**Product**
A tabletop table tennis ball launcher that serves balls to one player.

**Who needs it and why**
- Players who train alone, clubs and schools.
- They want long runs of repeatable serves with a chosen spin, without a partner.

**What it must do**
- Hold at least 90 balls.
- Serve at any set rate from 30 to 75 balls a minute.
- Throw at a set speed from 5 to 10 m/s.
- Give topspin, backspin, sidespin and the diagonals between, changed without tools.
- Aim from 15° down to 25° up, and hold that aim with a full load.
- Serve to one spot, or to both sides as far as the corners of the player's end, with settings between.
- Let the player change speed and rate, and stop the machine, from the other end of the table.

**What it must fit**
- Balls: 40 mm nominal, 39.5 to 40.6 mm in practice, 2.7 g.
- Table: 2,740 × 1,525 mm. The launcher stands at the far end and may not be fastened to it.
- Supply: a bought, certified 12 V, 3 A adapter with a 5.5 × 2.1 mm plug.

**Limits**
- Aimed level and straight ahead: at most 600 mm high and 270 × 340 mm seen from above, without leads and the player's control.
- At most 4.5 kg empty, so one person can lift it on and off the table.
- It must not tip at any aim, full or empty.

**Use and safety**
- Dry indoor halls and homes, in sessions of an hour or more.
- A jammed ball must not damage the machine or be crushed.
- A hand that touches a moving part must not be cut or crushed.

**Business**
- 3,000 a year.
- A middle-priced product. Cost matters, but reliable feeding comes first.
- Processes and suppliers are open.

The designer's answer:

**What the table and the ball ask for**

1. **Angles and speeds.** The launcher's axis stands about 2,560 mm from the player's edge. A corner is 762 mm off centre, so the sweep must reach atan(762/2,560) = 16.6° each way. Every passage must pass a 40.6 mm ball. Neck and barrel get a 42 mm bore; the duct between them narrows to 41.4 mm.

**Speed and spin from one wheel**

2. **One wheel against a fixed pad.** Two opposed wheels could also throw a ball without spin. But two 2 A motors and a 0.5 A feed motor need 4.5 A, and the supply gives 3 A. With one wheel the ball rolls along a rubber pad and leaves at half the rim speed. A 50 mm wheel at the motor's rated 8,100 rpm has a rim speed of 21 m/s, so the ball leaves at 10.6 m/s. The price is that spin rises with speed and no serve is spinless.

3. **A soft tyre.** The gap from wheel to pad is 38 mm, so a 40 mm ball sinks 2 mm into polyurethane foam with about 12 N. The pad's flat face grips it over 23.7 − 2.4 = 21.3 mm. A hollow ball rolling on the pad accelerates at 1.2 F/m. With a mean pinch of 9 N, 10 m/s needs a friction coefficient of 0.0027 × 10² / (2 × 1.2 × 9 × 0.0213) = 0.59. That suits a grippy foam. A 39.5 mm ball sinks only 1.5 mm, for a mean pinch of about 6.4 N, and needs 0.83. Both must be tested; if the small ball slips, the pad must stand closer.

4. **Spin by turning the whole head.** Barrel, motor, wheel and pad turn together in the duct. Eight dimples, 45° apart, set the direction. The detent ball presses with about 4.9 N on a 45° flank at 31.5 mm: 0.15 N m before friction. The head's weight asks for an estimated 0.13 N m, so friction supplies most of the reserve. A lug ends the turn at 335°, which reaches all eight positions and spares the motor's lead.

**Tilting a tall machine that stands loose**

5. **Balls on top, and the whole mast tilts.** A low ball store would need a lift. Tilting only the barrel would need a hinge in the ball's path. With everything above one pivot the path keeps its shape, but the full hopper leans back at high aim.

6. **Weight in the base.** At 30° up I estimate 2.8 kg, balls included, centred 0.10 m behind the pivot. With the rear feet as near as the front ones, 0.097 m, the mast would have no reserve of its own. So base and sole plate run 54 mm further back and carry the rear feet 0.151 m behind the pivot, under the hopper. The 4 mm steel sole plate weighs about 167 × 266 × 4 × 7.85e-6 = 1.4 kg and gives about 1.7 N m against tipping. Three steel pillars tie the die-cast tilt bracket to this plate, so the screws clamp no plastic.

7. **An M8 screw for the tilt.** A clamp lever would drop the mast when released. The screw moves a brass nut, and a steel strut pushes the post. The nut travels 30.2 mm between its end walls, which gives 29.9° up and 19.9° down in 24 turns. At full up the strut acts only 13.9 mm from the pivot, so 3 N m puts 3/0.0139 = 216 N in it. The thread locks itself. Wave washers squeeze the post on its pivot for an estimated 1.2 N m of friction, so the aim doesn't flop through the thread's play.

**Sweeping without a third motor**

8. **The feed motor also sweeps.** A separate sweep motor would need its own driver and timing. Instead a half-speed shaft carries a cam with 7 mm throw, which rocks a lever. A pin on the post stands in the lever's groove. With the pin 19 mm from the spindle the body swings 18.2° each way; with the pin under the lever's pivot, at 41 mm, it stands still. One sweep lasts two balls, so a ball leaves at each end. The price is two landing spots, not a random spread.

9. **Bearings and play.** The body turns on a 10 mm C45 spindle in two bronze bushes that fill 30 mm. At full tilt about 1.5 N m of overhang gives 1,500/98 = 15 MPa in the spindle. A positioning spring of at least 0.18 N m takes up the play. At 84 balls a minute the reversals ask for up to 0.02 kg m² × 4.4² × 0.43 = 0.17 N m, where 0.43 is the sharpest part of the cam's motion. That reserve is small: at 30° up with the wheel at the side, the head's weight can ask for another 0.13 × 0.5 = 0.07 N m. So the spring must be stronger, and be tested.

**One ball at a time**

10. **A fork that a spring pushes.** A rotor driven straight by the motor would stall on a jam. Here the crank only draws the fork back, and a spring pushes it forward with at most 0.19 N m / 0.05 m = 3.8 N. The fork's top holds back the queue. A bent leaf spring holds the fed ball short of the wheel until the next one pushes it in.

11. **Torque.** The fork takes at most 0.19 × 18.5/(44.9 − 18.5) = 0.13 N m at the crank. Sweep and stirrer add an estimated 0.08 N m on average. The 84 rpm gearmotor gives 0.24 N m. Breaking a ball bridge can briefly ask for more, which must be tested.

12. **A stirrer against bridging.** Balls can arch over an outlet barely wider than themselves. A four-armed bar on the half-speed shaft passes the outlet twice per ball.

**Power, leads and stalls**

13. The driver board hangs in the turret and limits the launch motor to 2.2 A and the gearmotor to 0.62 A. A stall stops both after 2 s. Both motors and the hand box plug into the turret's rear with 2, 3 and 5 poles, so leads can't be swapped. The launch lead hangs in a free loop for spin, tilt and sweep. The hand box has a 3.5 m lead.

**Making 3,000 a year**

- Shells, ducts and hopper: injection-moulded ABS. The volume pays for moulds, and walls of about 2.5 mm get draft.
- Loaded plastic pieces: glass-filled nylon. Gears and sliding pieces: acetal or nylon. Bearing bores are reamed.
- Tilt and angle brackets: die-cast aluminium, machined where screws and nuts run.
- Chassis, strut, sole plate and arms: laser-cut steel, bent where needed. Stamping dies would not pay.
- Post, neck and barrel: machined aluminium.
- Bought: motors, bushes, ball plunger, connectors, pillars, feet and fasteners.

**Assembly and service**

1. Join sole plate, pillars, feet and base. Fit board and sockets in the turret, set it on, and screw down the tilt bracket.
2. Fit nut, strut and loop screw, then the post with its sweep adjuster and spindle.
3. Build the chassis with hub, lever, motor and gears. Two setting pins time gear and crank.
4. Set the chassis on the spindle; add spring arm, clip and spring.
5. Close the duct halves round head and neck and screw them to the chassis. Ribs in grooves hold both tubes.
6. Add fork, cover, hopper, stirring bar and rim, then plug in the leads.

To reach the feed, remove the stirring bar and the neck screw, lift off the hopper, and undo four cover screws.

**Check against the brief**

- 90 balls: not shown. Level, 6.6 litres × 0.5 / 0.0335 = 98, or 94 at 40.6 mm, but the 0.5 is a guess; to be counted. Aimed 25° up, a level fill is only about 45, and the rest may roll over the rear rim. Unless tests show that they stay heaped, the hopper needs a lid.
- 30 to 75 a minute: the motor gives 84. Up to 10 empty strokes in 100 still leave 75; missed balls are to be tested, above all when aimed far down. So is an even run at 30.
- 5 to 10 m/s: not shown at the top. Rated speed gives 10.6 m/s, but each ball takes about 20 × 0.0027 × 10 / 1.2 = 0.45 J from the wheel. How far that slows it is to be worked out, with a heavier core if needed; grip to be tested.
- Spin directions: met, eight.
- Tilt: met, 19.9° down and 29.9° up. Holding the aim is to be tested.
- Corners: met in the barrel's aim, 18.2° against 16.6°. Where the balls land, above all with sidespin, is to be tested.
- Control from the player's end: met, 3.5 m lead.
- Size: met, 538 mm high and 236 × 298 mm.
- Mass: to be weighed on the first launcher. I estimate 4.4 kg without leads, and 4.3 m of lead at about 0.02 kg/m adds 0.09 kg, so almost nothing is left of the 4.5 kg. The base's extra length costs 167 × 54 × 4 × 7.85e-6 = 0.28 kg of steel. If the launcher is too heavy, windows cut in the sole plate can save 0.2 kg, for 2 N × 0.124 m = 0.25 N m of the reserve against tipping.
- No tipping: met by the sum when nobody touches it; a hand on the rim is to be tested. At 30° up with a full hopper, rear feet at 0.097 m would leave 42 × 0.097 − 27.5 × 0.10 = 1.3 N m, and 2.6 N at the rim, half a metre up, could tip it off the table's end. At 0.151 m they leave 42 × 0.151 − 27.5 × 0.10 = 3.6 N m, so it takes 7 N; a hand that leans on the rim can still do that. Sideways the feet stand 66 mm out, so at most 45 × 0.066 = 3.0 N m is left and 6 N tips it. This stays open; the feet must stand wider. On a 10° slope, with the mast's centre an estimated 0.26 m up, 3.6 × 0.98 − 27.5 × 0.26 × 0.17 = 2.3 N m is left. At full down the centre lies an estimated 0.06 m in front of the pivot. There the base's extra length helps with 3 N, 0.23 m behind the front feet, which leaves 42 × 0.097 + 3 × 0.23 − 27.5 × 0.06 = 3.1 N m. The price is mass, and an axis that stands 180 mm in from the table's end.
- Supply: running needs 2 + 0.5 + 0.1 = 2.6 A. With the launch motor limited to 2.3 A, both limits and up to 0.1 A for the electronics would come to just over 3 A. Its limit of 2.2 A gives 2.2 + 0.62 + 0.1 = 2.92 A but a slower run-up. That is to be tested, and so is whether the two limits together stay within the 0.08 A left.
- Jams: the spring protects the ball at the fork, but dirty, sticky balls may still jam. The stirring bar has no spring and can press on a ball with 22 N at its tip, more further in. To be tested; if balls dent, the bar needs softer arms.
- Hands: to be tested. A guard round the wheel's outer side alone would let a finger reach the tyre. At 21 m/s that can burn skin or draw the finger in against the barrel, so the guard closes round the wheel up to the barrel and over the barrel's cut. A sill on the carrier closes the wedge under the barrel. The gaps left are about 3 mm at most, too narrow for a fingertip. Through the muzzle a finger still reaches the tyre, about 20 mm in, where it runs outward but close past the barrel's cut edge, which can catch a fingertip; whether that hurts is to be tested. Since the tyre can burn skin, the barrel must also be longer; the 340 mm limit allows about 50 mm more. The tyre then lies about 70 mm in, which a long finger still reaches, so the muzzle needs a warning too. A stalled motor pushes there with 0.044/0.025 = 1.8 N. The stirring bar can press with 2 × 0.55/0.05 = 22 N until the stall cut-off.
- Ball size: met, 41.4 mm at the narrowest rigid passage.
- Long sessions: motor heat to be tested.
- Cost: not costed.
- There is no sweep clutch: a body held by hand loads the lever until the cut-off. With a friction of 0.8 the loose base turns on its feet at about 45 N × 0.8 × 0.14 m = 5 N m, which limits that load. The long base raises this limit, so the lever's strength is to be tested on it. If the base is held too, narrow sweeps load the lever hardest, because the pin then stands close to its pivot. That load must be worked out, and a clutch added if the lever can't bear it.

**Open points**

- The changes and sums named above must be made, and the tests passed, before release.

design.py (build123d, millimetres) builds the pieces and their assembly, and ends with product, the parts list, where each made piece names the folder of its shop programs. Its other words: bodies: what moves as one, the first standing still; joins: how the copies of a body hold; joints: a tree, each at 0 in the pose drawn; stops: copies that meet at the end of a range; loops: pins that close a linkage; couples: gears, screws, belts and cables; followers: pushed along until they touch; springs: their two ends; cables: drawn only; order: each copy with the way it comes from, and how far; show: about six seconds of the product at work; along: threaded on before the wire is fixed; carries: the load of its use; yearly: how many are made in a year; spec: the ratings, loads, sizes and flows of such a product; drives: what moves each axis; tools: tool points with their payload. Part 1 of 3:

FILE: design.py
"""Tabletop table tennis ball launcher: one throwing wheel, gravity feed, mechanical sweep."""
from functools import cache
from math import asin, atan2, cos, degrees, hypot, pi, radians, sin, sqrt, tan

from build123d import *


# ---- Mouldings and screws
WALL = 2.5
DRAFT, RIB_DRAFT, LEAD_IN, LAND = 1, 0.6, 0.5, 7.5  # LAND: the longest seat without draft
BLEND, SHUT_OFF = 1.2, 3  # radius where two walls meet; lean of an edge at which the halves of the mould shut on each other
GATE_RELIEF = 0.7  # room for a gate's stub in the face that a moulding seats on
CAST_OUT, CAST_IN, CAST_STOCK = 0.8, 1.5, 0.25  # die castings: draft outside and inside, least stock on a machined face
PILOT, PILOT_35 = 2.3, 2.8  # for 2.9 and 3.5 thread-forming screws
CLEAR_M3, CLEAR_M4, SUNK_M3, SUNK_M4 = 3.4, 4.5, 6.7, 9  # SUNK: an ISO 10642 head
CLINCH_M3, CLINCH_M4 = (3, 4.2, 6.3, 1.5), (4, 5.4, 7.9, 2)  # self-clinching nuts: thread, shank, body, height
GROMMET_HOLE, LEAD_D, CORE = 8, 4, 1.4

# ---- Base and turret
BASE_ROWS = [(2, 100.5, 87.5, 114, 5), (9, 100, 87, 112, 5), (14.5, 83, 72, 110, 2)]  # height, half width at middle and ends, length forward of the pivot, corner
BASE_ROOM = [(2, 98, 85.2, 111.5, 3), (7.3, 97.6, 84.8, 109.9, 3), (12, 82.6, 71.6, 108.2, 2)]
BASE_TOP = BASE_ROWS[-1][0]
BASE_TAIL = 54  # base and sole plate run this much further back than forward, so that the rear feet stand under the hopper
FOOT_D, FOOT_H, FEET = 16, 5, [(x, y) for x in (-66, 66) for y in (-97, 97 + BASE_TAIL)]
BALLAST, BALLAST_T = (87, 76, 106, 8), 4
PILLAR, PILLAR_HOLE = (7, 50), 8.4  # across flats, length: three steel pillars tie the tilt bracket to the plate, so no screw clamps plastic
TIES = [(0, -60), (-21.5, -6), (21.5, -6)]
TURRET_R, TURRET_H, TURRET_TOP = 51, 44.5, 59
NOSE_HALF, NOSE_Y = 35, -71.5
PLINTH, PLINTH_H = 3, 8.5
PANEL_Y = 41  # flat for the sockets
JACK_AT, PANEL_SOCKETS = (0, 17), {"Launch": (-18.5, 25), "Feed": (0, 33.5), "Hand box": (18.5, 25)}
PANEL_THREAD, PANEL_FLAT = 12, 11.3  # GX12 sockets
DRIVER, DRIVER_Y, DRIVER_POST, BOARD_T = (60, 44), -33, 9, 1.6  # hangs from the turret's ceiling
DRIVER_HOLES = [(x, y) for x in (-26, 26) for y in (-18, 18)]
SOCKETS = {"J1": (0, 15), "J2": (15, 15), "J3": (-13, 16), "J4": (-12, -17)}  # supply, launch motor, feed motor, hand box

# ---- Loop (tilt)
PIVOT_Z, LOOP_Z = 104, 87
TILT_UP, TILT_DOWN = 30, 20
BRACKET_HALF, BRACKET_Y, BRACKET_H = 15.5, (-71.5, 14), 43
BRACKET_FOOT, BRACKET_FOOT_Y, BRACKET_RIBS, RIB_HALF = (26.5, 4), -4, (2, 10), 19.5
LOOP_WALLS, TROUGH_HALF, STOP_PAD = (-70.5, -66.5, -22.3, -18.3), 12.3, 13  # both faces of both end walls, which stop the nut
LUG_W, LUG_R, TOWER_H, TOWER_Y = 10.3, 8, 31, -11
LUG_CORE = 3  # the lug's core ends this far above the pivot
PIVOT_BUSH, PIVOT_FLANGE = (6.02, 8.03, 4), (12, 1)  # the dome nuts squeeze the post on these flanges: 1.2 N m of friction and no side play
NUT_W, NUT_BELOW, NUT_ABOVE = 20, 8.5, 16.5  # both lead nuts come from one 20 x 25 bar
LOOP_NUT_L, LOOP_NUT_Y, NUT_PIN = 14, -44, 11
LEAD, PITCH, LEAD_FLAT = 8, 1.25, 7  # M8
JOURNALS, JOURNAL_PLAY = (8.1, 6.4), 0.05  # reamed holes, front and rear
SCREW_COLLAR, SCREW_TAIL = 12, (5, 6)  # at a stop the nut clamps a wall against the collar or against the M5 flange nut on the tail
WAVE_T, WAVE_GAP = 0.5, 0.7  # a wave washer under the collar takes up the end play
END_PLAY = 0.3
STRUT_UP, STRUT_T, STRUT_IN, STRUT_WEB, STRUT_EAR, STRUT_SPAN, STRUT_PIN = 39, 1.5, 20.6, 9, 6, (4, 42), 5
STRUT_RISE = PIVOT_Z + STRUT_UP - LOOP_Z - NUT_PIN
STRUT_L, STRUT_ANGLE = hypot(LOOP_NUT_Y, STRUT_RISE), degrees(atan2(STRUT_RISE, -LOOP_NUT_Y))
POST, POST_EDGE, POST_TOP, POST_FOOT, POST_SLOT = 20, 1.5, 200, 8, (LUG_W + 2 * PIVOT_FLANGE[1], 11.5, 4.5)
STUD_D, STUD_SHOULDER, STUD_END = 6, 9.3, 17.2
LOOP_KNOB, LOOP_FACE, LOOP_DISC = (59, 14), -90, 45
KNOB_SEAT, KNOB_SOCKET, DISC_T = 6.7, 10, 1

# ---- Sweep
SWEEP = 19
ANGLE_AT, ANGLE_FACE, ANGLE_KNOB, ANGLE_DISC = (24, 168), -38, (46, 18), 36
COLLAR_HALF, COLLAR_Z, COLLAR_SCREW_X, COLLAR_BORE = 14.4, (-11, 13), -5, 20.12
COLLAR_PIN = (3, 12, 9)  # the collar rests on it: across, long, deep in the post
ANGLE_WALLS, ANGLE_NUT, GUIDE_PLAY, GUIDE_EAR = (-COLLAR_HALF, -10.5, 26.5, 30), (19.5, 15), 0.06, 2.25  # the nut runs in a milled guide
ANGLE_NUT_Y, ANGLE_TRAVEL = ANGLE_WALLS[1] + ANGLE_NUT[1] / 2, ANGLE_WALLS[2] - ANGLE_WALLS[1] - ANGLE_NUT[1]  # set to the widest sweep
ARM_T, ARM_REACH, ARM_SCREW_X, SLIDER_PIN = 4, 22, 6, 5
SPINDLE_D, SPINDLE_IN, SPINDLE_SCREW, SPINDLE_COLLAR, SPINDLE_FLAT = 10, 19, 9, 14, 8.8
HUB_R, HUB_DEPTH, HUB_TUBE, HUB_UP = 20, 11, 19, 19
HUB_SCREWS = [(-15, 0), (15, 0), (0, -15), (0, 27), (0, 55)]
LEVER_Y, LEVER_Z, LEVER_H, LEVER_NOSE, LEVER_JOURNAL, LEVER_TUBE = 41, 190.5, 10.5, 24.2, 10, 15
LEVER_ROOF, LEVER_WALL, LEVER_PLAY = 4, 3.3, 0.05  # groove, fork and journal are machined
CAM_D, CAM_THROW, CAM_Z, CAM_H = 26, 7, 192, 9.8
SPRING_ARM, SPRING_ARM_WAY, SPRING_ARM_T, REAR_TAB_X = 27, -22, 2, 50  # the positioning spring's two ends, under the cover

# ---- Body
DECK_Z, SHEET, BEND_R = 213, 2, 2
DECK_TOP = DECK_Z + SHEET
DECK_HALF, DECK_Y, FLANGE_Y, FLANGE_H, TAB_W = 64.4, (-35.5, 77), (-18, 71), 13, 10
COVER_HALF, COVER_Y, COVER_H, COVER_WALL = 67, (-44.5, 80), 90, 2.3
STEP_HALF, STEP_H, STEP_Y, STEP_BLEND = 45.5, 104, (12, 38), 2
TAIL_HALF, TAIL_Y, TAIL_H = 33, 146, 30
SIDE_SCREW_Y, SIDE_SCREW_Z = (-10, 66), 7.5
POINTER_X, POINTER = -48, (8, 9, 0.3)
DRUM_R, DRUM_H, DRUM_FRONT, CUP_R, CUP_H = 41, 44, -25, 25.5, 93
CHEEK_X, CHEEK_Y, CHEEK_H, WINDOW_H, WINDOW_Y, SILL_Y = 36.5, -55, 22, 31, -11, -20
CASE_EARS = [(-46.5, -6), (46.5, -6), (-22.5, 68.5), (22.5, 68.5)]

# ---- Feed and stirrer
SHAFT_Y, SHAFT_D, SHAFT_FLAT, SHAFT_TUBE = 69, 6, 5, 15
MODULE, PINION_TEETH, GEAR_TEETH, GEAR_Z, GEAR_W, BACKLASH = 1, 27, 54, 220, 7, 0.3
CENTRES = MODULE * (PINION_TEETH + GEAR_TEETH) / 2
PINION_Y = SHAFT_Y + CENTRES
GEARMOTOR_Y = PINION_Y + 7  # a 37 mm gearmotor's shaft is 7 off centre
CASE_GATE = (CUP_R * cos(radians(70)), GEARMOTOR_Y + CUP_R * sin(radians(70)))  # on the gear case's rim, under a notch in the deck
GEARMOTOR_HOLES = [(15.5 * cos(radians(a)), 15.5 * sin(radians(a))) for a in (30, 150, 210, 330)]
GEAR_PIN_Z = 9
CRANK_WAY, CRANK_R, CRANK_H, ROLLER_D, ROLLER_Z = 230, 18.5, 11, 10, 17.5
CRANK_AT = (CENTRES * cos(radians(CRANK_WAY)), SHAFT_Y + CENTRES * sin(radians(CRANK_WAY)))
FORK_X, FORK_HEAD, FORK_ARC, FORK_DECK, FORK_HUB, FORK_TOP, FORK_TAIL = -50, (43, 58), 38, 40, 47, 64, (68, 21)
TAIL_WAY = degrees(atan2(CRANK_AT[1], CRANK_AT[0] - FORK_X))
FORK_SWING = degrees(asin(CRANK_R / hypot(CRANK_AT[1], CRANK_AT[0] - FORK_X)))
CRANK_LEAD = 20  # the crank has this far to go until the fork stands drawn back; a ball then leaves at each end of the sweep
CRANK_TURN = TAIL_WAY + FORK_SWING + 90 + CRANK_LEAD
FORK_TURN = degrees(atan2(CRANK_AT[1] + CRANK_R * sin(radians(CRANK_TURN)), CRANK_AT[0] + CRANK_R * cos(radians(CRANK_TURN)) - FORK_X)) - TAIL_WAY
TIMING_D, GEAR_TIMING, CRANK_TIMING = 3, (18, -60), (8, 180)  # gear and crank go on over two setting pins in the deck, so only one mesh fits
FORK_EYE, HIGH_TAB_X, PIVOT_D = (12.5, 1.9), -36, 7
PIVOT_HEAD, PIVOT_KEY, PIVOT_STUD = (10, 4.5), (4, 3), (4, 6)  # the fork's pivot: head, hexagon socket and M4 end
BAR_Z, BAR_H, BAR_R = 422, 8, 50  # four arms reach the balls that bridge the outlet, twice for each ball fed

# ---- Duct, neck and hopper
AXIS_Z, BORE, BARREL_D, BARREL_Y = 262, 42, 50, (-24.5, -118.5)
BARREL_JOURNAL = 48.5  # in the dial and the duct; its shoulder backs the dial all round against the detent
DUCT_FRONT, DUCT_R, DUCT_TOP = -44.7, 27.7, 51
GROOVE_Z, GROOVE_W, GROOVE_DEEP = 8, 2.65, 1.3  # in barrel and neck
DUCT_SCREWS = [(-31.5, 36), (29, 28), (-18, -31.5)]
DUCT_FEET, DUCT_FOOT_X, DUCT_SOLE, SOLE_KNEE = (-28.5, 16), 32, 3.3, 29.5
APRON_HALF = 30  # at its foot; it fills the cover's arch
LEAF_SEAT, LEAF_T, LEAF_W, LEAF_ROOT, LEAF_PRELOAD = (25, 17), 0.4, 6, 12, 0.1
DETENT_R, DETENT_WAY, DETENT_BALL, PLUNGER, PLUNGER_Y = 31.5, -101, 5, (6, 7), DUCT_FRONT
DIMPLE_R, DIMPLE_DEEP, DIMPLE_SLOPE = 2.1, 1.3, 45
STOP_R, STOP_HALF, STOP_DEEP = (35.2, 38.2), 3, 2.4  # the lug that ends the head's turn, and its track in the dial
NECK_D, NECK_Z, NECK_L, NECK_SCREW_Z = 49, 294, 81, 357.5
NECK_PEG, NECK_PEG_Z = 4, 15  # keeps the neck from turning
SPOUT_Z = 354
HOPPER = [(0, 26.8, 26.8, 26.8, 26.8), (21, 27.4, 27.4, 27.4, 27.4), (32, 29.2, 29.2, 29.2, 29.2), (40, 33.5, 33.5, 33.5, 33.5),
          (44.5, 41, 41, 43, 41), (48.5, 54, 55, 65, 49), (53.5, 73, 77, 102, 57), (60, 89, 95, 130, 63), (69, 99.5, 107, 146, 67),
          (82, 106, 114.5, 156, 70), (96, 108, 117, 159, 71), (181, 115, 124, 168, 76)]  # height, half width, front, rear, corner
FRONT_PANEL = [(45, 27, -1.2), (52, 28.5, 1.2), (62, 29.5, 3.2), (80, 30, 4.2), (115, 31.5, 3.4), (181, 35.5, 0.8)]  # height, half width, how proud
PANEL_BEVEL = (3.5, 5)
RIM_H, RIM_WALL = 18, 2.4  # its groove is cemented on the hopper's edge
HOPPER_GATE = (20, 12)  # on the top edge of the right wall: y, width

# ---- Head
SPIN = (-190, 145)
DIAL_D, DIAL_T, DIAL_Y, DIAL_HUB, DIAL_STEPS = 77, 4, -45, (57, 7.5), 8
WHEEL_X, WHEEL_Y, WHEEL_D, WHEEL_W, CORE_D = 43, -86, 50, 12, 38
SADDLE_R = 30
PLATE_R, PLATE_Z, MOTOR_CUP_R, MOTOR_CUP_Z, MOTOR_FACE = 36, (-29, -24), 25.4, (-60, -12), -9
MOTOR_D, MOTOR_L, MOTOR_BOSS, MOTOR_HOLES = 35.8, 50, (13, 4), 12.5  # 545 frame
MOTOR_SHAFT, MOTOR_FLAT, MOTOR_SHAFT_L = 3.17, 2.85, 12
CARRIER_SCREW_Y, KEY_W = (-15, 15), 8
GUARD_R, GUARD_TOP, GUARD_ARC, GUARD_POST_R, GUARD_WALL = 35, 27, 78, 30.3, 2  # high enough to cover the barrel's cut
GUARD_GATE, GUARD_GAP = 5, 0.5  # width of the gate under the wall; how far guard and sill stand off the barrel
SILL_ARC, SILL_TOP = 57, -12  # the carrier's sill carries on the guard's wall under the barrel
GUARD_POSTS = [(GUARD_POST_R * cos(radians(a)), GUARD_POST_R * sin(radians(a))) for a in (-GUARD_ARC, GUARD_ARC)]
WHEEL_HUB, WHEEL_HUB_Z, WHEEL_FLAT, WHEEL_COLLAR, WHEEL_SCREW_Z = 7, (-4.5, 0.5, 8), 6.2, 11, -2
PAD, PAD_FACE, PAD_SCREW, HOLDER = (24, 10), 20, 19, (48, 16, 27.5)
CAP_H, CAP_T, CAP_SCREWS = 5, 1.5, [(0, -22), (0, 22)]
CUP_OUTLET = (-25.05, 0, -58.5)  # the lead lies in a notch between cup and cap, under the barrel

# ---- Hand box; it lies behind the robot
BOX, BOX_SPLIT, BOX_WALL, BOX_AT = (57, 110, 26), 11, 2, (-5, 270)
BOX_SCREWS = [(x, y) for x in (-19.5, 19.5) for y in (-46, 46)]
KEY_BOARD, KEY_BOARD_Z, KEY_PADS = (51, 101), 15.8, (-19, 22)
DIGIT, DIGITS = (12.7, 19, 8), [(-7.5, 14.5), (-7.5, -14.5)]
KEY_D, KEYS = 9.6, [(10.5, y) for y in (21, 8, -8, -21)]
POWER_KEY, POWER_AT = (19, 10), (0, 37.5)
OVERLAY, RELIEF_D = (41, 95, 0.5), 7


# ================================================================ Features
def prism(sketch, z0, z1, angle=DRAFT):
    """A sketch raised from z0 to z1, narrowing toward z1 by the draft angle."""
    with BuildPart() as solid:
        extrude(Pos(0, 0, z0) * sketch, abs(z1 - z0), dir=(0, 0, z1 - z0))
        if angle:
            sides = solid.faces().filter_by(lambda face: abs(face.normal_at().Z) < 0.01)
            draft(sides, Plane((0, 0, z0), z_dir=(0, 0, z1 - z0)), angle)
    return solid.part


def oblong(x0, x1, y0, y1, r=0):
    with BuildSketch() as sketch:
        with Locations(((x0 + x1) / 2, (y0 + y1) / 2)):
            RectangleRounded(x1 - x0, y1 - y0, r) if r else Rectangle(x1 - x0, y1 - y0)
    return sketch.sketch


def outline(points):
    """A closed outline through (x, y) or (x, y, corner radius)."""
    with BuildSketch() as sketch:
        with BuildLine():
            Polyline([p[:2] for p in points], close=True)
        make_face()
        for x, y, r in (p for p in points if len(p) > 2):
            fillet(sketch.vertices().sort_by_distance((x, y, 0))[0], r)
    return sketch.sketch


def turned(profile):
    """A profile of (radius, z) or (radius, z, corner radius) revolved about z."""
    with BuildPart() as solid:
        revolve(Plane.XZ * outline(profile), Axis.Z)
    return solid.part


def cone(d, z0, z1, angle=RIB_DRAFT):
    r = d / 2 - abs(z1 - z0) * tan(radians(angle))
    return turned([(0, z0), (d / 2, z0), (r, z1), (0, z1)])


def raised(sketch, z0, z1, angle=DRAFT, mode=Mode.ADD, on=Plane.XY):
    add(on.location * prism(sketch, z0, z1, angle), mode=mode)


def pocket(sketch, z0, z1, angle=DRAFT, on=Plane.XY):
    raised(sketch, z0, z1, angle, Mode.SUBTRACT, on)


def bosses(d, z0, z1, at=((0, 0),), angle=RIB_DRAFT, mode=Mode.ADD, on=Plane.XY):
    """Round bosses, d across at z0 and narrowing toward z1."""
    boss = cone(d, z0, z1, angle)
    add([on.location * Pos(x, y) * boss for x, y in at], mode=mode)


def holes(d, z0, z1, at=((0, 0),), angle=0, on=Plane.XY):
    bosses(d, z0, z1, at, angle, Mode.SUBTRACT, on)


def lead_in(d, z, way, at=((0, 0),), on=Plane.XY):
    """A chamfer at the mouth z of a bore that runs toward way."""
    holes(d + 2 * LEAD_IN, z, z + way * (LEAD_IN + 0.2), at, 45, on)


def sunk(head, z, way, at=((0, 0),)):
    """A 90 degree countersink at the mouth z of a hole that runs toward way."""
    holes(head, z, z + way * (head / 2 - 1), at, 45)


def seat(sketch, land, mouth):
    """A shaft's seat: straight from land, then flaring to its mouth."""
    flare = land + LAND * (1 if mouth > land else -1)
    pocket(sketch, land, mouth, 0)
    raised(sketch, flare, mouth, -3, Mode.SUBTRACT)


def flatted(d, across):
    """The section of a shaft with a flat on its +x side."""
    with BuildSketch() as sketch:
        Circle(d / 2)
        with Locations((across, 0)):
            Rectangle(d, d, mode=Mode.SUBTRACT)
    return sketch.sketch


def slot(centres, width):
    with BuildSketch() as sketch:
        SlotCenterToCenter(centres, width)
    return sketch.sketch


def hexagon(flats):
    with BuildSketch() as sketch:
        RegularPolygon(flats / 2, 6, major_radius=False)
    return sketch.sketch


def notch(across, z, mouth):
    """The outline of a notch with a round bed about (0, z), widening toward its mouth."""
    way, r = 1 if mouth > z else -1, across / 2
    half = r / cos(radians(SHUT_OFF)) + abs(mouth - z) * tan(radians(SHUT_OFF))
    with BuildSketch() as sketch:
        with BuildLine():
            bed = CenterArc((0, z), r, -way * SHUT_OFF, -way * (180 - 2 * SHUT_OFF))
            Polyline(bed @ 1, (-half, mouth), (half, mouth), bed @ 0)
        make_face()
    return sketch.sketch


def sector(r0, r1, a0, a1):
    with BuildSketch() as sketch:
        with BuildLine():
            inner, outer = CenterArc((0, 0), r0, a0, a1 - a0), CenterArc((0, 0), r1, a0, a1 - a0)
            Line(inner @ 0, outer @ 0)
            Line(inner @ 1, outer @ 1)
        make_face()
    return sketch.sketch


def polar(r, angle):
    return r * cos(radians(angle)), r * sin(radians(angle))


def rounded_top(solid, r):
    with BuildPart() as body:
        add(solid)
        fillet(body.faces().sort_by(Axis.Z)[-1].edges(), r)
    return body.part


def rounded_bottom(solid, r):
    with BuildPart() as body:
        add(solid)
        fillet(body.faces().sort_by(Axis.Z)[0].edges(), r)
    return body.part


def blend(body, r, *points):
    """Rounds the corners that pass nearest to the points."""
    fillet([body.edges().sort_by(lambda edge: edge.distance_to(point))[0] for point in points], r)


def teeth(count, first):
    """An involute spur gear of 20 degrees, with a tooth at the angle first."""
    pitch, angle = MODULE * count / 2, radians(20)
    base, root, tip = pitch * cos(angle), pitch - 1.25 * MODULE, pitch + MODULE
    involute = lambda r: sqrt(max((r / base) ** 2 - 1, 0)) - atan2(sqrt(max(r * r - base * base, 0)), base)
    half = lambda r: degrees((pi * MODULE - BACKLASH) / (4 * pitch) + involute(pitch) - involute(r))
    with BuildSketch() as sketch:
        with BuildLine():
            for k in range(count):
                a, step = first + k * 360 / count, 360 / count
                ThreePointArc([polar(r, a - half(r)) for r in (root, pitch, tip)])
                Line(polar(tip, a - half(tip)), polar(tip, a + half(tip)))
                ThreePointArc([polar(r, a + half(r)) for r in (tip, pitch, root)])
                Line(polar(root, a + half(root)), polar(root, a + step - half(root)))
        make_face()
    return sketch.sketch


ALONG_X = Plane.YZ  # sketch (y, z), depth x
ALONG_Y = Plane.XZ  # sketch (x, z), depth -y


# ================================================================ Base and turret
def bowed(middle, end, length, r):
    rear, waist = length + BASE_TAIL, BASE_TAIL / 2
    with BuildSketch() as sketch:
        with BuildLine():
            Line((-end, -length), (end, -length))
            ThreePointArc((end, -length), (middle, waist), (end, rear))
            Line((end, rear), (-end, rear))
            ThreePointArc((-end, rear), (-middle, waist), (-end, -length))
        make_face()
        fillet(sketch.vertices(), r)
    return sketch.sketch


def turret_plan(grow):
    with BuildSketch() as sketch:
        Circle(TURRET_R + grow)
        add(oblong(-NOSE_HALF - grow, NOSE_HALF + grow, NOSE_Y - grow, 0, 4.5 + grow))
        add(oblong(-TURRET_R, TURRET_R, PANEL_Y + grow, 2 * PANEL_Y), mode=Mode.SUBTRACT)
        fillet(sketch.vertices().filter_by_position(Axis.Y, -50, -30), 4 - grow)
        fillet(sketch.vertices().group_by(Axis.Y)[-1], 10 + grow)
    return sketch.sketch


@cache
def base_room():
    with BuildPart() as room:
        loft([Pos(0, 0, z) * bowed(*row) for z, *row in BASE_ROOM], ruled=True)
        for z, *_ in BASE_ROOM[1:]:
            fillet(room.edges().filter_by_position(Axis.Z, z - 0.1, z + 0.1), BLEND)
    return room.part


def make_base():
    ceiling, plate = BASE_ROOM[-1][0], FOOT_H + BALLAST_T
    with BuildPart() as base:
        loft([Pos(0, 0, z) * bowed(*row) for z, *row in BASE_ROWS], ruled=True)
        add(base_room(), mode=Mode.SUBTRACT)
        for y in (-95, -75, -30, 25, 60, 95, 95 + BASE_TAIL):  # ribs that stand on the plate
            raised(oblong(-68, 68, y - 0.75, y + 0.75), ceiling, plate)
        for x in (-66, -38, 38, 66):
            raised(oblong(x - 0.75, x + 0.75, -100, 100 + BASE_TAIL), ceiling, plate)
        bosses(12, ceiling, plate, TIES)
        holes(PILLAR_HOLE + 0.1, plate, BASE_TOP, TIES, RIB_DRAFT)
        lead_in(PILLAR_HOLE, plate, 1, TIES)
        raised(turret_plan(0.3), BASE_TOP, BASE_TOP + 2)  # rim that locates the turret
        pocket(turret_plan(-1.2), BASE_TOP + 2, BASE_TOP)
    return base.part


def make_ballast():
    with BuildPart() as ballast:
        extrude(bowed(*BALLAST), BALLAST_T, dir=(0, 0, 1))
        holes(CLEAR_M4, 0, BALLAST_T, TIES)
        sunk(SUNK_M4, 0, 1, TIES)
    return ballast.part


@cache
def turret_room():
    with BuildPart() as room:
        add(rounded_top(prism(turret_plan(-WALL), 0, TURRET_H - WALL), BLEND))
        add(rounded_top(prism(turret_plan(PLINTH - WALL), 0, PLINTH_H - WALL), BLEND))
    return room.part


def make_turret():
    ceiling, posts = TURRET_H - WALL, [(x, y + DRIVER_Y) for x, y in DRIVER_HOLES]
    with BuildPart() as turret:
        add(rounded_top(prism(turret_plan(0), 0, TURRET_H), 2))
        add(rounded_top(prism(turret_plan(PLINTH), 0, PLINTH_H), 1))
        add(turret_room(), mode=Mode.SUBTRACT)
        bosses(12, ceiling, ceiling - 5, TIES)  # collars round the pillars
        holes(PILLAR_HOLE + 0.15, ceiling - 5, TURRET_H, TIES, RIB_DRAFT)
        lead_in(PILLAR_HOLE, ceiling - 5, 1, TIES)
        bosses(6, ceiling, ceiling - DRIVER_POST, posts)
        holes(PILOT, ceiling - DRIVER_POST, ceiling, posts)
        for grow, mode in ((0, Mode.ADD), (-1.5, Mode.SUBTRACT)):  # pilot for the bracket's skirt
            raised(oblong(3.2 - BRACKET_HALF - grow, BRACKET_HALF - 3.2 + grow, TIES[0][1] + 8 - grow, BRACKET_Y[1] - 3.2 + grow, 2.5 + grow), TURRET_H, TURRET_H + 1.5, 0, mode)
        holes(8.1, -PANEL_Y - 1, -PANEL_Y + 5, [JACK_AT], on=ALONG_Y)
        for at in PANEL_SOCKETS.values():
            pocket(Pos(*at) * flatted(PANEL_THREAD + 0.2, PANEL_FLAT + 0.2), -PANEL_Y - 1, -PANEL_Y + 5, 0, ALONG_Y)
    return turret.part


def make_driver_board():
    with BuildPart() as board:
        Box(*DRIVER, BOARD_T, align=(Align.CENTER, Align.CENTER, Align.MIN))
        holes(3.2, 0, BOARD_T, DRIVER_HOLES)
        holes(1.7, 0, BOARD_T, [(SOCKETS[j][0] + side * 1.98, SOCKETS[j][1]) for j in ("J1", "J2") for side in (-1, 1)])  # JST VH pins
    return board.part


# ================================================================ Loop mechanism
LOOP_FLOOR, LOOP_MILLED = (LOOP_Z - TURRET_TOP - NUT_BELOW - under for under in (2, 0.5))


@cache
def tilt_bracket_casting():
    (front, rear), half, (_, inner, back, end) = BRACKET_Y, BRACKET_HALF, LOOP_WALLS
    screw, pivot, floor = LOOP_Z - TURRET_TOP, PIVOT_Z - TURRET_TOP, LOOP_FLOOR
    lug_half, mouth, pad = LUG_W / 2 + 0.7, TROUGH_HALF + 0.7, STOP_PAD / 2
    with BuildPart() as bracket:
        raised(oblong(-half, half, front, rear, 2), 0, BRACKET_H + 12, CAST_OUT)
        side = outline([(front - 1, -1), (rear + 1, -1), (rear + 1, TOWER_H), (TOWER_Y + 0.4, TOWER_H), (TOWER_Y, floor, 1), (end + 0.7, floor, 1),
                        (end + CAST_STOCK, screw + 6.5), (back - 1.5, screw + 6.5, 2), (back - 8.5, BRACKET_H), (front + 8, BRACKET_H), (front - 1, BRACKET_H - 6)])
        raised(side, -half, half, 0, Mode.INTERSECT, ALONG_X)
        add(Pos(0, BRACKET_FOOT_Y) * rounded_top(cone(2 * BRACKET_FOOT[0], 0, BRACKET_FOOT[1], 3), 1))
        for y in BRACKET_RIBS:
            raised(oblong(-RIB_HALF, RIB_HALF, y - 1.7, y + 1.7, 1.5), 0, TOWER_H - 2, CAST_IN)
        with BuildPart():  # the lug
            raised(oblong(-lug_half, lug_half, -12, 12), TOWER_H, pivot + LUG_R, CAST_OUT)
            with BuildSketch(ALONG_X):
                with BuildLine():
                    crown = CenterArc((0, pivot), LUG_R, 8, 164)
                    Polyline(crown @ 1, (-10, TOWER_H), (10, TOWER_H), crown @ 0)
                make_face()
            extrude(amount=LUG_W, both=True, mode=Mode.INTERSECT)
        trough = [(pad, inner + 0.2), (pad + 1.5, inner - 1.3), (mouth, inner - 1.3, 1.6), (mouth, back + 1.1, 1.6), (pad + 1.5, back + 1.1), (pad, back - 0.1)]
        pocket(outline(trough + [(-x, *rest) for x, *rest in reversed(trough)]), BRACKET_H, floor, CAST_IN)
        pocket(oblong(3 - half, half - 3, front + 3, rear - 3, 2), 0, floor - 3, CAST_IN)  # cored from below
        pocket(oblong(3.4 - half, half - 3.4, TOWER_Y + 3.4, rear - 3.4, 1.6), floor - 3, TOWER_H - 3, CAST_IN)
        pocket(oblong(-2.4, 2.4, -6, 6, 1.5), TOWER_H - 3, pivot + LUG_CORE, CAST_IN)
        raised(oblong(-4.5, 4.5, front + 1, TIES[0][1]), floor - 3, BRACKET_FOOT[1], 2.5)
        bosses(15, floor - 3, 0, TIES[:1], 2.5)  # well for the front screw
        holes(9.8, floor, BRACKET_FOOT[1], TIES[:1], 2.5)
        holes(CLEAR_M4 + 0.4, 0, BRACKET_FOOT[1], TIES, 3)
    return bracket.part


def journals(walls, at):
    """The two reamed holes that a lead screw runs in."""
    holes(JOURNALS[0], 1 - walls[0], -walls[1] - 1, [at], on=ALONG_Y)
    holes(JOURNALS[1], 1 - walls[2], -walls[3] - 1, [at], on=ALONG_Y)
    lead_in(JOURNALS[0], -walls[0], -1, [at], ALONG_Y)


def make_tilt_bracket():
    (front, inner, back, end), half, pivot = LOOP_WALLS, BRACKET_HALF + 0.5, [(0, PIVOT_Z - TURRET_TOP)]
    with BuildPart() as bracket:
        add(tilt_bracket_casting())
        for width, start, stop in ((half, front - 2, front), (STOP_PAD / 2 + 1.5, inner, back), (half, end, end + 2)):  # milled faces
            pocket(oblong(-width, width, start, stop), BRACKET_H, LOOP_MILLED, 0)
        for side in (-1, 1):
            pocket(oblong(*sorted((side * LUG_W / 2, side * LUG_W)), -12, 12), TOWER_H + 0.3, 2 * TOWER_H, 0)
        journals(LOOP_WALLS, (0, LOOP_Z - TURRET_TOP))
        holes(round(PIVOT_BUSH[1]), -LUG_W, LUG_W, pivot, on=ALONG_X)
    return bracket.part


def screw_sizes(walls, face):
    """From the rear wall's outer face: where the rear wall ends, the front wall begins, the collar begins and the screw ends."""
    return tuple(walls[3] - y for y in (walls[2], walls[1], walls[0] - WAVE_GAP, face + KNOB_SEAT))


LOOP_SCREW, ANGLE_SCREW = screw_sizes(LOOP_WALLS, LOOP_FACE), screw_sizes(ANGLE_WALLS, ANGLE_FACE)


def lead_screw_profile(start, stop, collar, end):
    """From the tail to the knob's end; the flange nut seats on the shoulder at z = 0."""
    r, tail, tip, (front, rear), seat = LEAD / 2, SCREW_TAIL[0] / 2, -SCREW_TAIL[1], ((d - JOURNAL_PLAY) / 2 for d in JOURNALS), end - KNOB_SOCKET - 0.1
    return [(tail - 0.6, tip), (tail, tip + 0.6), (tail, -1.3), (2, -1.3), (2, 0), (rear, 0), (rear, start + 0.4), (r, start + 1.2),
            (r, stop - 1.7), (r - 0.85, stop - 1.7), (r - 0.85, stop + 0.3), (front, stop + 0.3), (front, collar),
            (SCREW_COLLAR / 2, collar), (SCREW_COLLAR / 2, seat), (r, seat), (r, end - 0.5), (r - 0.5, end)]


def shaft(profile):
    return turned([(0, profile[0][1]), *profile, (0, profile[-1][1])])


def lead_screw(*sizes):
    end = sizes[-1]
    with BuildPart() as screw:
        add(shaft(lead_screw_profile(*sizes)))
        pocket(oblong(LEAD_FLAT - LEAD / 2, LEAD, -LEAD, LEAD), end, end - KNOB_SOCKET - 0.1, 0)
        holes(3, end, end - 8)
        holes(2.5, end - 8, end - 10)
    return screw.part


def make_loop_screw():
    return lead_screw(*LOOP_SCREW)


def make_angle_screw():
    return lead_screw(*ANGLE_SCREW)


def make_loop_nut():
    with BuildPart() as nut:
        raised(oblong(-NUT_W / 2, NUT_W / 2, -NUT_BELOW, NUT_ABOVE), -LOOP_NUT_L / 2, LOOP_NUT_L / 2, 0, on=ALONG_Y)
        holes(LEAD, -LOOP_NUT_L, LOOP_NUT_L, on=ALONG_Y)
        lead_in(LEAD, LOOP_NUT_L / 2, -1, on=ALONG_Y)
        holes(STRUT_PIN - 0.02, -NUT_W, NUT_W, [(0, NUT_PIN)], on=ALONG_X)
    return nut.part


def strut_cheek():
    """One side of the strut, up to where its bend begins: x from the lower pin to the upper."""
    with BuildSketch() as sketch:
        with Locations((STRUT_L / 2, 0)):
            SlotCenterToCenter(STRUT_L, 2 * STRUT_EAR)
        add(oblong(*STRUT_SPAN, 0, STRUT_WEB - STRUT_T - 1))
    return sketch.sketch


def bend(r, t, length):
    """A quarter bend about z, from +x to +y."""
    return prism(sector(r, r + t, 0, 90), 0, length, 0)


def make_strut():
    half, top = STRUT_IN / 2, STRUT_WEB - STRUT_T
    with BuildPart() as strut:
        raised(strut_cheek(), half, half + STRUT_T, 0, on=ALONG_Y)
        add(ALONG_X.location * Pos(1 - half, top - 1, STRUT_SPAN[0]) * Rot(0, 0, 90) * bend(1, STRUT_T, STRUT_SPAN[1] - STRUT_SPAN[0]))
        mirror(about=Plane.XZ)
        raised(oblong(*STRUT_SPAN, 1 - half, half - 1), top, STRUT_WEB, 0)
        holes(STRUT_PIN + 0.03, -STRUT_IN, STRUT_IN, [(0, 0), (STRUT_L, 0)], on=ALONG_Y)  # reamed in line after bending
    return strut.part


def strut_pin_profile():
    r, grip = STRUT_PIN / 2 - 0.01, STRUT_IN + 2 * STRUT_T + 0.3
    return [(3.2, -2.4), (4, -1.6), (4, 0), (r, 0), (r, grip), (2, grip), (2, grip + 0.8), (r, grip + 0.8), (r, grip + 1.8), (r - 0.4, grip + 2.2)]


def make_strut_pin():
    with BuildPart() as pin:
        add(shaft(strut_pin_profile()))
    return pin.part


def stud_profile():
    """Its shoulders lie inside the post, so the nuts bear on the post."""
    r, half = STUD_D / 2 - 0.01, STUD_SHOULDER
    end = [(r, half), (2, half), (2, half + 1.3), (2.5, half + 1.3), (2.5, STUD_END - 0.6), (1.9, STUD_END)]
    return [(x, -z) for x, z in reversed(end)] + end


def make_pivot_stud():
    with BuildPart() as stud:
        add(shaft(stud_profile()))
    return stud.part


COLLAR_PIN_Z = ANGLE_AT[1] + COLLAR_Z[0] - COLLAR_PIN[0] / 2


def make_post():
    top, (width, end, corner), (pin, _, deep) = POST_TOP - PIVOT_Z, POST_SLOT, COLLAR_PIN
    with BuildPart() as post:
        raised(oblong(-POST / 2, POST / 2, -POST / 2, POST / 2, POST_EDGE), -POST_FOOT, top, 0)
        pocket(oblong(-width / 2, width / 2, -POST, end, corner), -POST, POST, 0, ALONG_Y)
        holes(STUD_D + 0.02, -POST, POST, on=ALONG_X)
        holes(STRUT_PIN + 0.02, -POST, POST, [(0, STRUT_UP)], on=ALONG_X)
        holes(pin - 0.02, -POST / 2, deep - POST / 2, [(0, COLLAR_PIN_Z - PIVOT_Z)], on=ALONG_Y)
        holes(pin - 0.2, deep - POST / 2, deep - POST / 2 + 0.5, [(0, COLLAR_PIN_Z - PIVOT_Z)], on=ALONG_Y)
        holes(SPINDLE_D, top, top - SPINDLE_IN - 1)
        holes(SPINDLE_D - 0.2, top - SPINDLE_IN - 1, top - SPINDLE_IN - 1.5)
        holes(4, 0, POST, [(0, top - SPINDLE_SCREW)], on=ALONG_Y)
        lead_in(SPINDLE_D, top, -1)
        lead_in(pin - 0.02, -POST / 2, 1, [(0, COLLAR_PIN_Z - PIVOT_Z)], ALONG_Y)
        lead_in(STUD_D + 0.02, -POST / 2, 1, on=ALONG_X)
        lead_in(STRUT_PIN + 0.02, -POST / 2, 1, [(0, STRUT_UP)], ALONG_X)
    return post.part


def knob(d, h, disc):
    """The shell and hub of both knobs; the face is at z = 0."""
    r, wall, hub, end = d / 2, 2, 7, -KNOB_SEAT - KNOB_SOCKET
    with BuildPart() as body:
        add(turned([(0, -4.5), (4.4, -4.5), (4.5, -DISC_T - 0.1), (disc / 2 + 0.2, -DISC_T - 0.1), (disc / 2 + 0.25, 0), (r - 0.3, 0, 1.2), (r, -h), (r - wall, -h),
                    (r - wall - 0.25, -DISC_T - 2.2, wall / 2), (hub + 0.2, -DISC_T - 2.2, wall / 2), (hub, end), (0, end)]))
        pocket(flatted(LEAD + 0.24, LEAD_FLAT + 0.24), end, -KNOB_SEAT, RIB_DRAFT)
        holes(CLEAR_M3, -KNOB_SEAT, 0)
    return body.part


def make_loop_knob():
    d, h = LOOP_KNOB
    with BuildPart() as body:
        add(knob(d, h, LOOP_DISC))
        with PolarLocations(0, 20):
            raised(sector(d / 2 - 1, d / 2 + 0.7, -6, 6), -h, -2.5)
    return body.part


def make_angle_knob():
    d, h = ANGLE_KNOB
    with BuildPart() as body:
        add(knob(d, h, ANGLE_DISC))
        with BuildPart():  # the lobes
            with PolarLocations(d / 2 - 2.6, 10, start_angle=18):
                add(rounded_top(cone(10, -h, -1.5, DRAFT), 3.5))
            holes(d - 2, -h, 0)
    return body.part


def make_loop_disc():
    with BuildPart() as disc:
        bosses(LOOP_DISC, 0, DISC_T, angle=0)
    return disc.part


def make_angle_disc():
    with BuildPart() as disc:
        bosses(ANGLE_DISC, 0, DISC_T, angle=0)
    return disc.part


# ================================================================ Sweep mechanism
GUIDE_HALF, GUIDE_FLOOR = (ANGLE_NUT[0] + GUIDE_PLAY) / 2, -NUT_BELOW - 0.2


@cache
def angle_bracket_casting():
    (low, high), (front, inner, back, end), x = COLLAR_Z, ANGLE_WALLS, ANGLE_AT[0]
    half, right, bore, guide = COLLAR_HALF, x + GUIDE_HALF + 3.3, COLLAR_BORE / 2 - CAST_STOCK, GUIDE_HALF - CAST_STOCK
    with BuildPart() as bracket:
        raised(outline([(-half, front, 2), (right, front, 2), (right, end, 2), (POST / 2 + 0.8, end, 2), (POST / 2 + 0.8, half, 1), (-half, half, 2)]), high, low, CAST_OUT)
        raised(oblong(x - 8, x + 8, front - 0.7, end + 0.7), high, low, CAST_OUT)  # stock on the two thrust faces
        for mouth in (low, high):
            pocket(oblong(-bore, bore, -bore, bore, 1.3), mouth, (low + high) / 2, 2)
        pocket(oblong(x - guide, x + guide, inner + CAST_STOCK, back - CAST_STOCK, 2), high, GUIDE_FLOOR - 0.2, 1.3)
    return bracket.part


def make_angle_bracket():
    (low, high), (front, inner, back, end), x, bore = COLLAR_Z, ANGLE_WALLS, ANGLE_AT[0], COLLAR_BORE / 2
    with BuildPart() as bracket:
        add(angle_bracket_casting())
        pocket(oblong(-bore, bore, -bore, bore, 1.2), high, low, 0)  # broached
        pocket(oblong(x - GUIDE_HALF, x + GUIDE_HALF, inner, back), high, GUIDE_FLOOR, 0)
        holes(2 * GUIDE_EAR, high, GUIDE_FLOOR, [(x + side * (GUIDE_HALF - GUIDE_EAR), y) for side in (-1, 1) for y in (inner, back)])  # reliefs for the nut's corners
        for start, stop in ((front - 2, front), (end, end + 2)):
            pocket(oblong(x - 9, x + 9, start, stop), high, GUIDE_FLOOR, 0)
        journals(ANGLE_WALLS, (x, 0))
        holes(4, 0, POST, [(COLLAR_SCREW_X, 0)], on=ALONG_Y)
    return bracket.part


ARM_SCREWS = [(-ARM_SCREW_X, 0), (ARM_SCREW_X, 0)]
ARM_PIN = (-ANGLE_AT[0], ARM_REACH)


def make_angle_nut():
    width, length = ANGLE_NUT
    with BuildPart() as nut:
        raised(oblong(-width / 2, width / 2, -NUT_BELOW, NUT_ABOVE), -length / 2, length / 2, 0, on=ALONG_Y)
        holes(LEAD, -length, length, on=ALONG_Y)
        lead_in(LEAD, length / 2, -1, on=ALONG_Y)
        holes(3, NUT_ABOVE, NUT_ABOVE - 7, ARM_SCREWS)
        holes(2.5, NUT_ABOVE - 7, NUT_ABOVE - 9, ARM_SCREWS)
    return nut.part


def slider_arm_plan():
    x, y = ARM_PIN
    with BuildSketch() as sketch:
        add(outline([(-11, -6, 2), (11, -6, 2), (11, 6, 2), (4, y + 5.5, 5), (x - 5.5, y + 5.5, 5), (x - 5.5, y - 5.5, 5), (-11, y - 5.5, 2)]))
    return sketch.sketch


def make_slider_arm():
    with BuildPart() as arm:
        extrude(slider_arm_plan(), ARM_T)
        holes(SLIDER_PIN - 0.03, 0, ARM_T, [ARM_PIN])
        holes(CLEAR_M3, 0, ARM_T, ARM_SCREWS)
        sunk(SUNK_M3, ARM_T, -1, ARM_SCREWS)  # the cones locate the arm, so it can't slip
    return arm.part


SPINDLE_SEAT, SPINDLE_ARM = DECK_Z - HUB_DEPTH - POST_TOP, DECK_Z + HUB_UP + END_PLAY - POST_TOP
SPINDLE_CLIP = SPINDLE_ARM + SPRING_ARM_T


def spindle_profile():
    """The collar stands on the post and carries the body."""
    r, collar = SPINDLE_D / 2 - 0.01, SPINDLE_COLLAR / 2  # 10 f7
    return [(r - 0.6, -SPINDLE_IN), (r, -SPINDLE_IN + 0.6), (r, 0), (collar, 0), (collar, SPINDLE_SEAT), (r, SPINDLE_SEAT),
            (r, SPINDLE_CLIP), (4, SPINDLE_CLIP), (4, SPINDLE_CLIP + 1.1), (r, SPINDLE_CLIP + 1.1), (r, SPINDLE_CLIP + 2.3), (r - 0.5, SPINDLE_CLIP + 2.8)]


SPINDLE_FLATS = (3 - SPINDLE_SCREW, -SPINDLE_SCREW - 3), (SPINDLE_ARM, SPINDLE_CLIP + 3)  # for the set screw and the spring arm


def make_spindle():
    with BuildPart() as spindle:
        add(shaft(spindle_profile()))
        for flat in SPINDLE_FLATS:
            pocket(oblong(SPINDLE_FLAT - SPINDLE_D / 2, SPINDLE_D, -SPINDLE_D, SPINDLE_D), *flat, 0)
    return spindle.part


def spring_arm_plan():
    """Along x lies the arm; the spindle's flat faces forward."""
    with BuildSketch() as sketch:
        Circle(8.5)
        SlotCenterPoint((SPRING_ARM / 2, 0), (SPRING_ARM, 0), 7.6)
        fillet(sketch.vertices().filter_by_position(Axis.X, 5, 9), 6)
        add(Rot(0, 0, -90 - SPRING_ARM_WAY) * flatted(SPINDLE_D + 0.15, SPINDLE_FLAT + 0.15), mode=Mode.SUBTRACT)
        with Locations((SPRING_ARM, 0)):
            Circle(1.6, mode=Mode.SUBTRACT)
    return sketch.sketch


def make_spring_arm():
    with BuildPart() as arm:
        extrude(spring_arm_plan(), SPRING_ARM_T, dir=(0, 0, 1))
    return arm.part


def hub_plan(grow):
    with BuildSketch() as sketch:
        Circle(HUB_R + grow)
        with Locations((0, SHAFT_Y / 2)):
            SlotCenterToCenter(SHAFT_Y, 2 * (12 + grow), rotation=90)
        fillet(sketch.vertices().filter_by_position(Axis.Y, 8, HUB_R - 1), 8 - grow)
    return sketch.sketch


SPINDLE_BUSH, SHAFT_BUSH = (10.02, 14.03, 15), (6.04, 10.03, 8)  # the spindle's pair fills its seat; each pair is shut in at both ends
HUB_SEATS, HUB_TOPS = [(13.9, 0), (LEVER_JOURNAL, LEVER_Y), (9.93, SHAFT_Y)], (HUB_UP, SHEET - 0.2, GEAR_Z - DECK_Z - 0.15)


def make_sweep_hub(stock=0):
    """Carries the three bearings under the chassis: spindle, sweep lever and stirrer shaft. Their seats are moulded small by stock, and reamed."""
    floor = WALL - HUB_DEPTH
    with BuildPart() as hub:
        add(rounded_bottom(prism(hub_plan(0), 0, -HUB_DEPTH), 2.5))
        pocket(hub_plan(-WALL), 0, floor)
        raised(oblong(-0.75, 0.75, 0, SHAFT_Y), floor, 0)
        for d, top, (_, y) in zip((HUB_TUBE, LEVER_TUBE, SHAFT_TUBE), HUB_TOPS, HUB_SEATS):
            bosses(d + 0.2, floor, top, [(0, y)])
        bosses(7, floor, 0, HUB_SCREWS)
        holes(PILOT_35, 0, floor - 0.5, HUB_SCREWS, RIB_DRAFT)
        for (d, y), top in zip(HUB_SEATS, HUB_TOPS):
            holes(d - stock, -HUB_DEPTH, top, [(0, y)], RIB_DRAFT if stock else 0)
            lead_in(d, -HUB_DEPTH, 1, [(0, y)])
            lead_in(d - 0.3, top, -1, [(0, y)])
    return hub.part


LEVER_TOP, LEVER_SHOULDER = DECK_TOP - LEVER_Z, DECK_Z - HUB_DEPTH - 0.1 - LEVER_Z
LEVER_CROTCH, LEVER_END = SHAFT_Y - LEVER_Y - CAM_THROW - 0.8, SHAFT_Y - LEVER_Y + CAM_THROW + 4
LEVER_FORK, LEVER_GROOVE, GROOVE_END = (CAM_D + LEVER_PLAY) / 2, (SLIDER_PIN + LEVER_PLAY) / 2, 0.6

def make_sweep_lever(stock=0):
    """The groove in front takes the slider's pin, the fork behind takes the cam. They and the journal are moulded with stock, and milled.."""
    crotch, end, outside, nose, slope = LEVER_CROTCH, LEVER_END, LEVER_FORK + 3.7, LEVER_GROOVE + LEVER_WALL, RIB_DRAFT if stock else 0
    fork, groove = LEVER_FORK - stock, LEVER_GROOVE - stock
    with BuildPart() as lever:
        with BuildSketch() as plan:
            with Locations((0, (crotch - LEVER_NOSE) / 2)):
                SlotCenterToCenter(crotch + LEVER_NOSE, 2 * nose, rotation=90)
            with Locations((0, crotch)):
                add(sector(1, outside, 180, 360))
            add(oblong(-outside, outside, crotch, end))
        raised(plan.sketch, LEVER_H, 0, RIB_DRAFT, Mode.ADD)
        side = [(nose - 1.3, -12), (outside + 8.3, 6, 8), (outside + 8.3, crotch, 8), (outside - 0.7, end - 1)]
        raised(outline(side + [(-x, *rest) for x, *rest in reversed(side)]), LEVER_H, LEVER_H - WALL)  # flange that stiffens the prongs
        bosses(LEVER_JOURNAL + 2.6, LEVER_H, LEVER_SHOULDER)
        bosses(LEVER_JOURNAL - LEVER_PLAY + 2 * stock, LEVER_SHOULDER, LEVER_TOP, angle=slope)
        pocket(Pos(0, crotch + CAM_D / 2) * Rot(0, 0, 90) * slot(CAM_D, 2 * fork), 0, LEVER_H, slope)
        pocket(Pos(0, (GROOVE_END - LEVER_NOSE) / 2) * Rot(0, 0, 90) * slot(GROOVE_END + LEVER_NOSE, 2 * groove), 0, LEVER_H - LEVER_ROOF, slope)
        pocket(oblong(-3, 3, 1.2, 4.2, 1), 0, LEVER_H - 2, RIB_DRAFT)  # cores out the root of the fork
        holes(PILOT_35, LEVER_TOP, LEVER_H - 1, angle=RIB_DRAFT)
    return lever.part


def cam_profile():
    r = CAM_D / 2
    return [(r - 0.4, 0), (r, 0.4), (r, CAM_H - 0.4), (r - 0.4, CAM_H)]


def cam_bore():
    return flatted(SHAFT_D + 0.04, SHAFT_FLAT + 0.04)


def make_sweep_cam():
    with BuildPart() as cam:
        add(Pos(-CAM_THROW, 0) * shaft(cam_profile()))
        pocket(cam_bore(), 0, CAM_H, 0)
    return cam.part


# ================================================================ Body
DECK_HOLES = [(HUB_TUBE + 0.3, (0, 0)), (LEVER_TUBE + 0.3, (0, LEVER_Y)), (SHAFT_TUBE + 0.3, (0, SHAFT_Y)), (12.3, (0, PINION_Y)), (4.2, CRANK_AT),
              *((3.9, at) for at in HUB_SCREWS), *((CLEAR_M3, (x, y + GEARMOTOR_Y)) for x, y in GEARMOTOR_HOLES)]
DUCT_HOLES = [(x, y) for x in (-DUCT_FOOT_X, DUCT_FOOT_X) for y in DUCT_FEET]
M4_NUTS = [*DUCT_HOLES, (FORK_X, 0)]
TIMING_HOLES = [tuple(Vector(centre) + polar(r, turn + way))[:2] for centre, turn, (r, way) in (((0, SHAFT_Y), 90, GEAR_TIMING), (CRANK_AT, CRANK_TURN, CRANK_TIMING))]
CASE_HOLES = [(x, y + SHAFT_Y) for x, y in CASE_EARS]
TAB_Y, REAR_TAB_Y = DECK_Y[0] - 0.5 - BEND_R - SHEET, FLANGE_Y[1] + 0.5 + BEND_R + SHEET  # outer faces of the two spring tabs
SPRING_Z = POST_TOP + SPINDLE_ARM + SPRING_ARM_T / 2
HIGH_EYE, REAR_EYE = SHEET + FORK_DECK - 1, SPRING_Z - DECK_Z - 2.7


def deck_plan():
    """The flat floor of the chassis, up to where its four bends begin."""
    (front, rear), bent, tail, short = DECK_Y, DECK_HALF - SHEET - BEND_R, TAIL_HALF - 3, FLANGE_Y[1]
    side = [(bent - 0.5, front, 2), (bent - 0.5, short), (DRUM_R + 1, short, 1.5), (DRUM_R + 1, rear, 2), (tail, rear, 1.5), (tail, TAIL_Y - 3, 5)]
    with BuildSketch() as sketch:
        add(outline(side + [(-x, *rest) for x, *rest in reversed(side)]))
        add(oblong(-bent, bent, *FLANGE_Y))
        add(oblong(HIGH_TAB_X - TAB_W / 2, HIGH_TAB_X + TAB_W / 2, front - 0.5, front))
        add(oblong(REAR_TAB_X - TAB_W / 2, REAR_TAB_X + TAB_W / 2, short, short + 0.5))
        add(Pos(CASE_GATE) * oblong(-3.5, 3.5, -3.5, 10, 2), mode=Mode.SUBTRACT)
        for d, at in (*DECK_HOLES, *((TIMING_D, at) for at in TIMING_HOLES)):
            with Locations(at):
                Circle(d / 2, mode=Mode.SUBTRACT)
    return sketch.sketch


def tab(x, z0, z1):
    """A spring tab from its bend at z0 to its hole at z1."""
    end = z1 + (3.5 if z1 > z0 else -3.5)
    with BuildSketch() as sketch:
        add(outline([(x - TAB_W / 2, z0), (x + TAB_W / 2, z0), (x + TAB_W / 2, end, 3), (x - TAB_W / 2, end, 3)]))
        with Locations((x, z1)):
            Circle(1.5, mode=Mode.SUBTRACT)
    return sketch.sketch


def make_chassis():
    rise = SHEET + BEND_R
    with BuildPart() as chassis:
        add(ALONG_Y.location * Pos(DECK_HALF - rise, rise, -FLANGE_Y[1]) * Rot(0, 0, -90) * bend(BEND_R, SHEET, FLANGE_Y[1] - FLANGE_Y[0]))
        raised(oblong(*FLANGE_Y, rise, FLANGE_H), DECK_HALF - SHEET, DECK_HALF, 0, on=ALONG_X)
        holes(CLINCH_M3[1], DECK_HALF - SHEET, DECK_HALF, [(y, SIDE_SCREW_Z) for y in SIDE_SCREW_Y], on=ALONG_X)
        mirror(about=Plane.YZ)
        raised(deck_plan(), 0, SHEET, 0)
        for x, y, face, eye, turn in ((HIGH_TAB_X, TAB_Y + rise, TAB_Y, HIGH_EYE, 180), (REAR_TAB_X, REAR_TAB_Y - rise, REAR_TAB_Y - SHEET, REAR_EYE, 270)):
            add(ALONG_X.location * Pos(y, rise, x - TAB_W / 2) * Rot(0, 0, turn) * bend(BEND_R, SHEET, TAB_W))
            raised(tab(x, rise, eye), -face - SHEET, -face, 0, on=ALONG_Y)
        holes(CLINCH_M4[1], 0, SHEET, M4_NUTS)
        holes(CLINCH_M3[1], 0, SHEET, CASE_HOLES)
    return chassis.part


@cache
def cover_body(wall):
    front, rear = COVER_Y[0] + wall, COVER_Y[1] - wall
    with BuildSketch() as step:
        with BuildLine():
            half = STEP_HALF - wall
            Polyline((half, STEP_Y[0]), (half, front), (-half, front), (-half, STEP_Y[0]))
            ThreePointArc((-half, STEP_Y[0]), (0, STEP_Y[1] - wall), (half, STEP_Y[0]))
        make_face()
        fillet(step.vertices().group_by(Axis.Y)[-1], 12 - wall)
        fillet(step.vertices().group_by(Axis.Y)[0], 6 - wall)
    with BuildPart() as body:
        add(rounded_top(prism(oblong(wall - COVER_HALF, COVER_HALF - wall, front, rear, 9.5 - wall), 0, COVER_H - wall), 7 - wall))
        add(rounded_top(prism(step.sketch, 0, STEP_H - wall), 3.3 - wall))
        if not wall:
            root = body.edges().filter_by_position(Axis.Z, COVER_H - 1, COVER_H + 1).filter_by_position(Axis.X, -STEP_HALF, STEP_HALF)
            fillet(root.filter_by_position(Axis.Y, front + 6, STEP_Y[1]), STEP_BLEND)
        add(rounded_top(prism(oblong(wall - TAIL_HALF, TAIL_HALF - wall, STEP_Y[1] + 10, TAIL_Y - wall, 7 - wall), 0, TAIL_H - wall), 4 - wall))
        blend(body, BLEND + wall, (0, rear, TAIL_H - wall))
    return body.part


def cover_arch():
    """The opening for the duct; its sides lean."""
    return ALONG_Y.location * prism(notch(2 * DUCT_R + 1, AXIS_Z - DECK_Z, 0), -COVER_Y[0] - 10, -COVER_Y[0] + 4, 0)


def make_cover():
    with BuildPart() as cover:
        add(cover_body(0))
        add([cover_body(COVER_WALL), cover_arch()], mode=Mode.SUBTRACT)
        holes(NECK_D + 3, STEP_H - 4, STEP_H)
        holes(SHAFT_D + 2, COVER_H - 4, COVER_H, [(0, SHAFT_Y)])
        holes(CLEAR_M3, -COVER_HALF, COVER_HALF, [(y, SIDE_SCREW_Z) for y in SIDE_SCREW_Y], on=ALONG_X)
    return cover.part


def pointer_plan():
    length, width, _ = POINTER
    return outline([(length / 2 + 1, 0, 0.5), (-length / 2, width / 2 + 0.5, 0.5), (-length / 2, -width / 2 - 0.5, 0.5)])


def make_pointer():
    with BuildPart() as pointer:
        raised(pointer_plan(), 0, POINTER[2], 0)
    return pointer.part


@cache
def case_body(wall):
    with BuildSketch() as drum:
        Circle(DRUM_R - wall)
        add(oblong(-DRUM_R, DRUM_R, -2 * DRUM_R, DRUM_FRONT + wall), mode=Mode.SUBTRACT)
        fillet(drum.vertices(), 6 - wall)
    with BuildPart() as body:
        add(rounded_bottom(prism(drum.sketch, 0, wall - DRUM_H), 3.5 - wall))
        add(Pos(0, GEARMOTOR_Y - SHAFT_Y) * rounded_bottom(cone(2 * (CUP_R - wall), 0, wall - CUP_H), 3.5 - wall))
        blend(body, BLEND + wall, (0, GEARMOTOR_Y - SHAFT_Y - CUP_R + wall, wall - DRUM_H))
    return body.part


def cheek_ends():
    """All that lies behind the leaning ends of the cheeks."""
    return prism(oblong(-2 * DRUM_R, 2 * DRUM_R, CHEEK_Y, DRUM_R), 0, -DRUM_H, SHUT_OFF)


def case_window():
    """Between the cheeks, and leaning in below them."""
    half = CHEEK_X - CHEEK_H * tan(radians(DRAFT))
    with BuildPart() as window:
        raised(oblong(-CHEEK_X, CHEEK_X, CHEEK_Y - 2, WINDOW_Y), 0, -CHEEK_H)
        raised(oblong(-half, half, CHEEK_Y - 2, SILL_Y), -CHEEK_H, -WINDOW_H, SHUT_OFF)
    return window.part


CASE_OUTLET = (0, GEARMOTOR_Y + CUP_R, DECK_Z - GROMMET_HOLE / 2 - 1.5)  # the feed lead lies in a notch that the deck closes
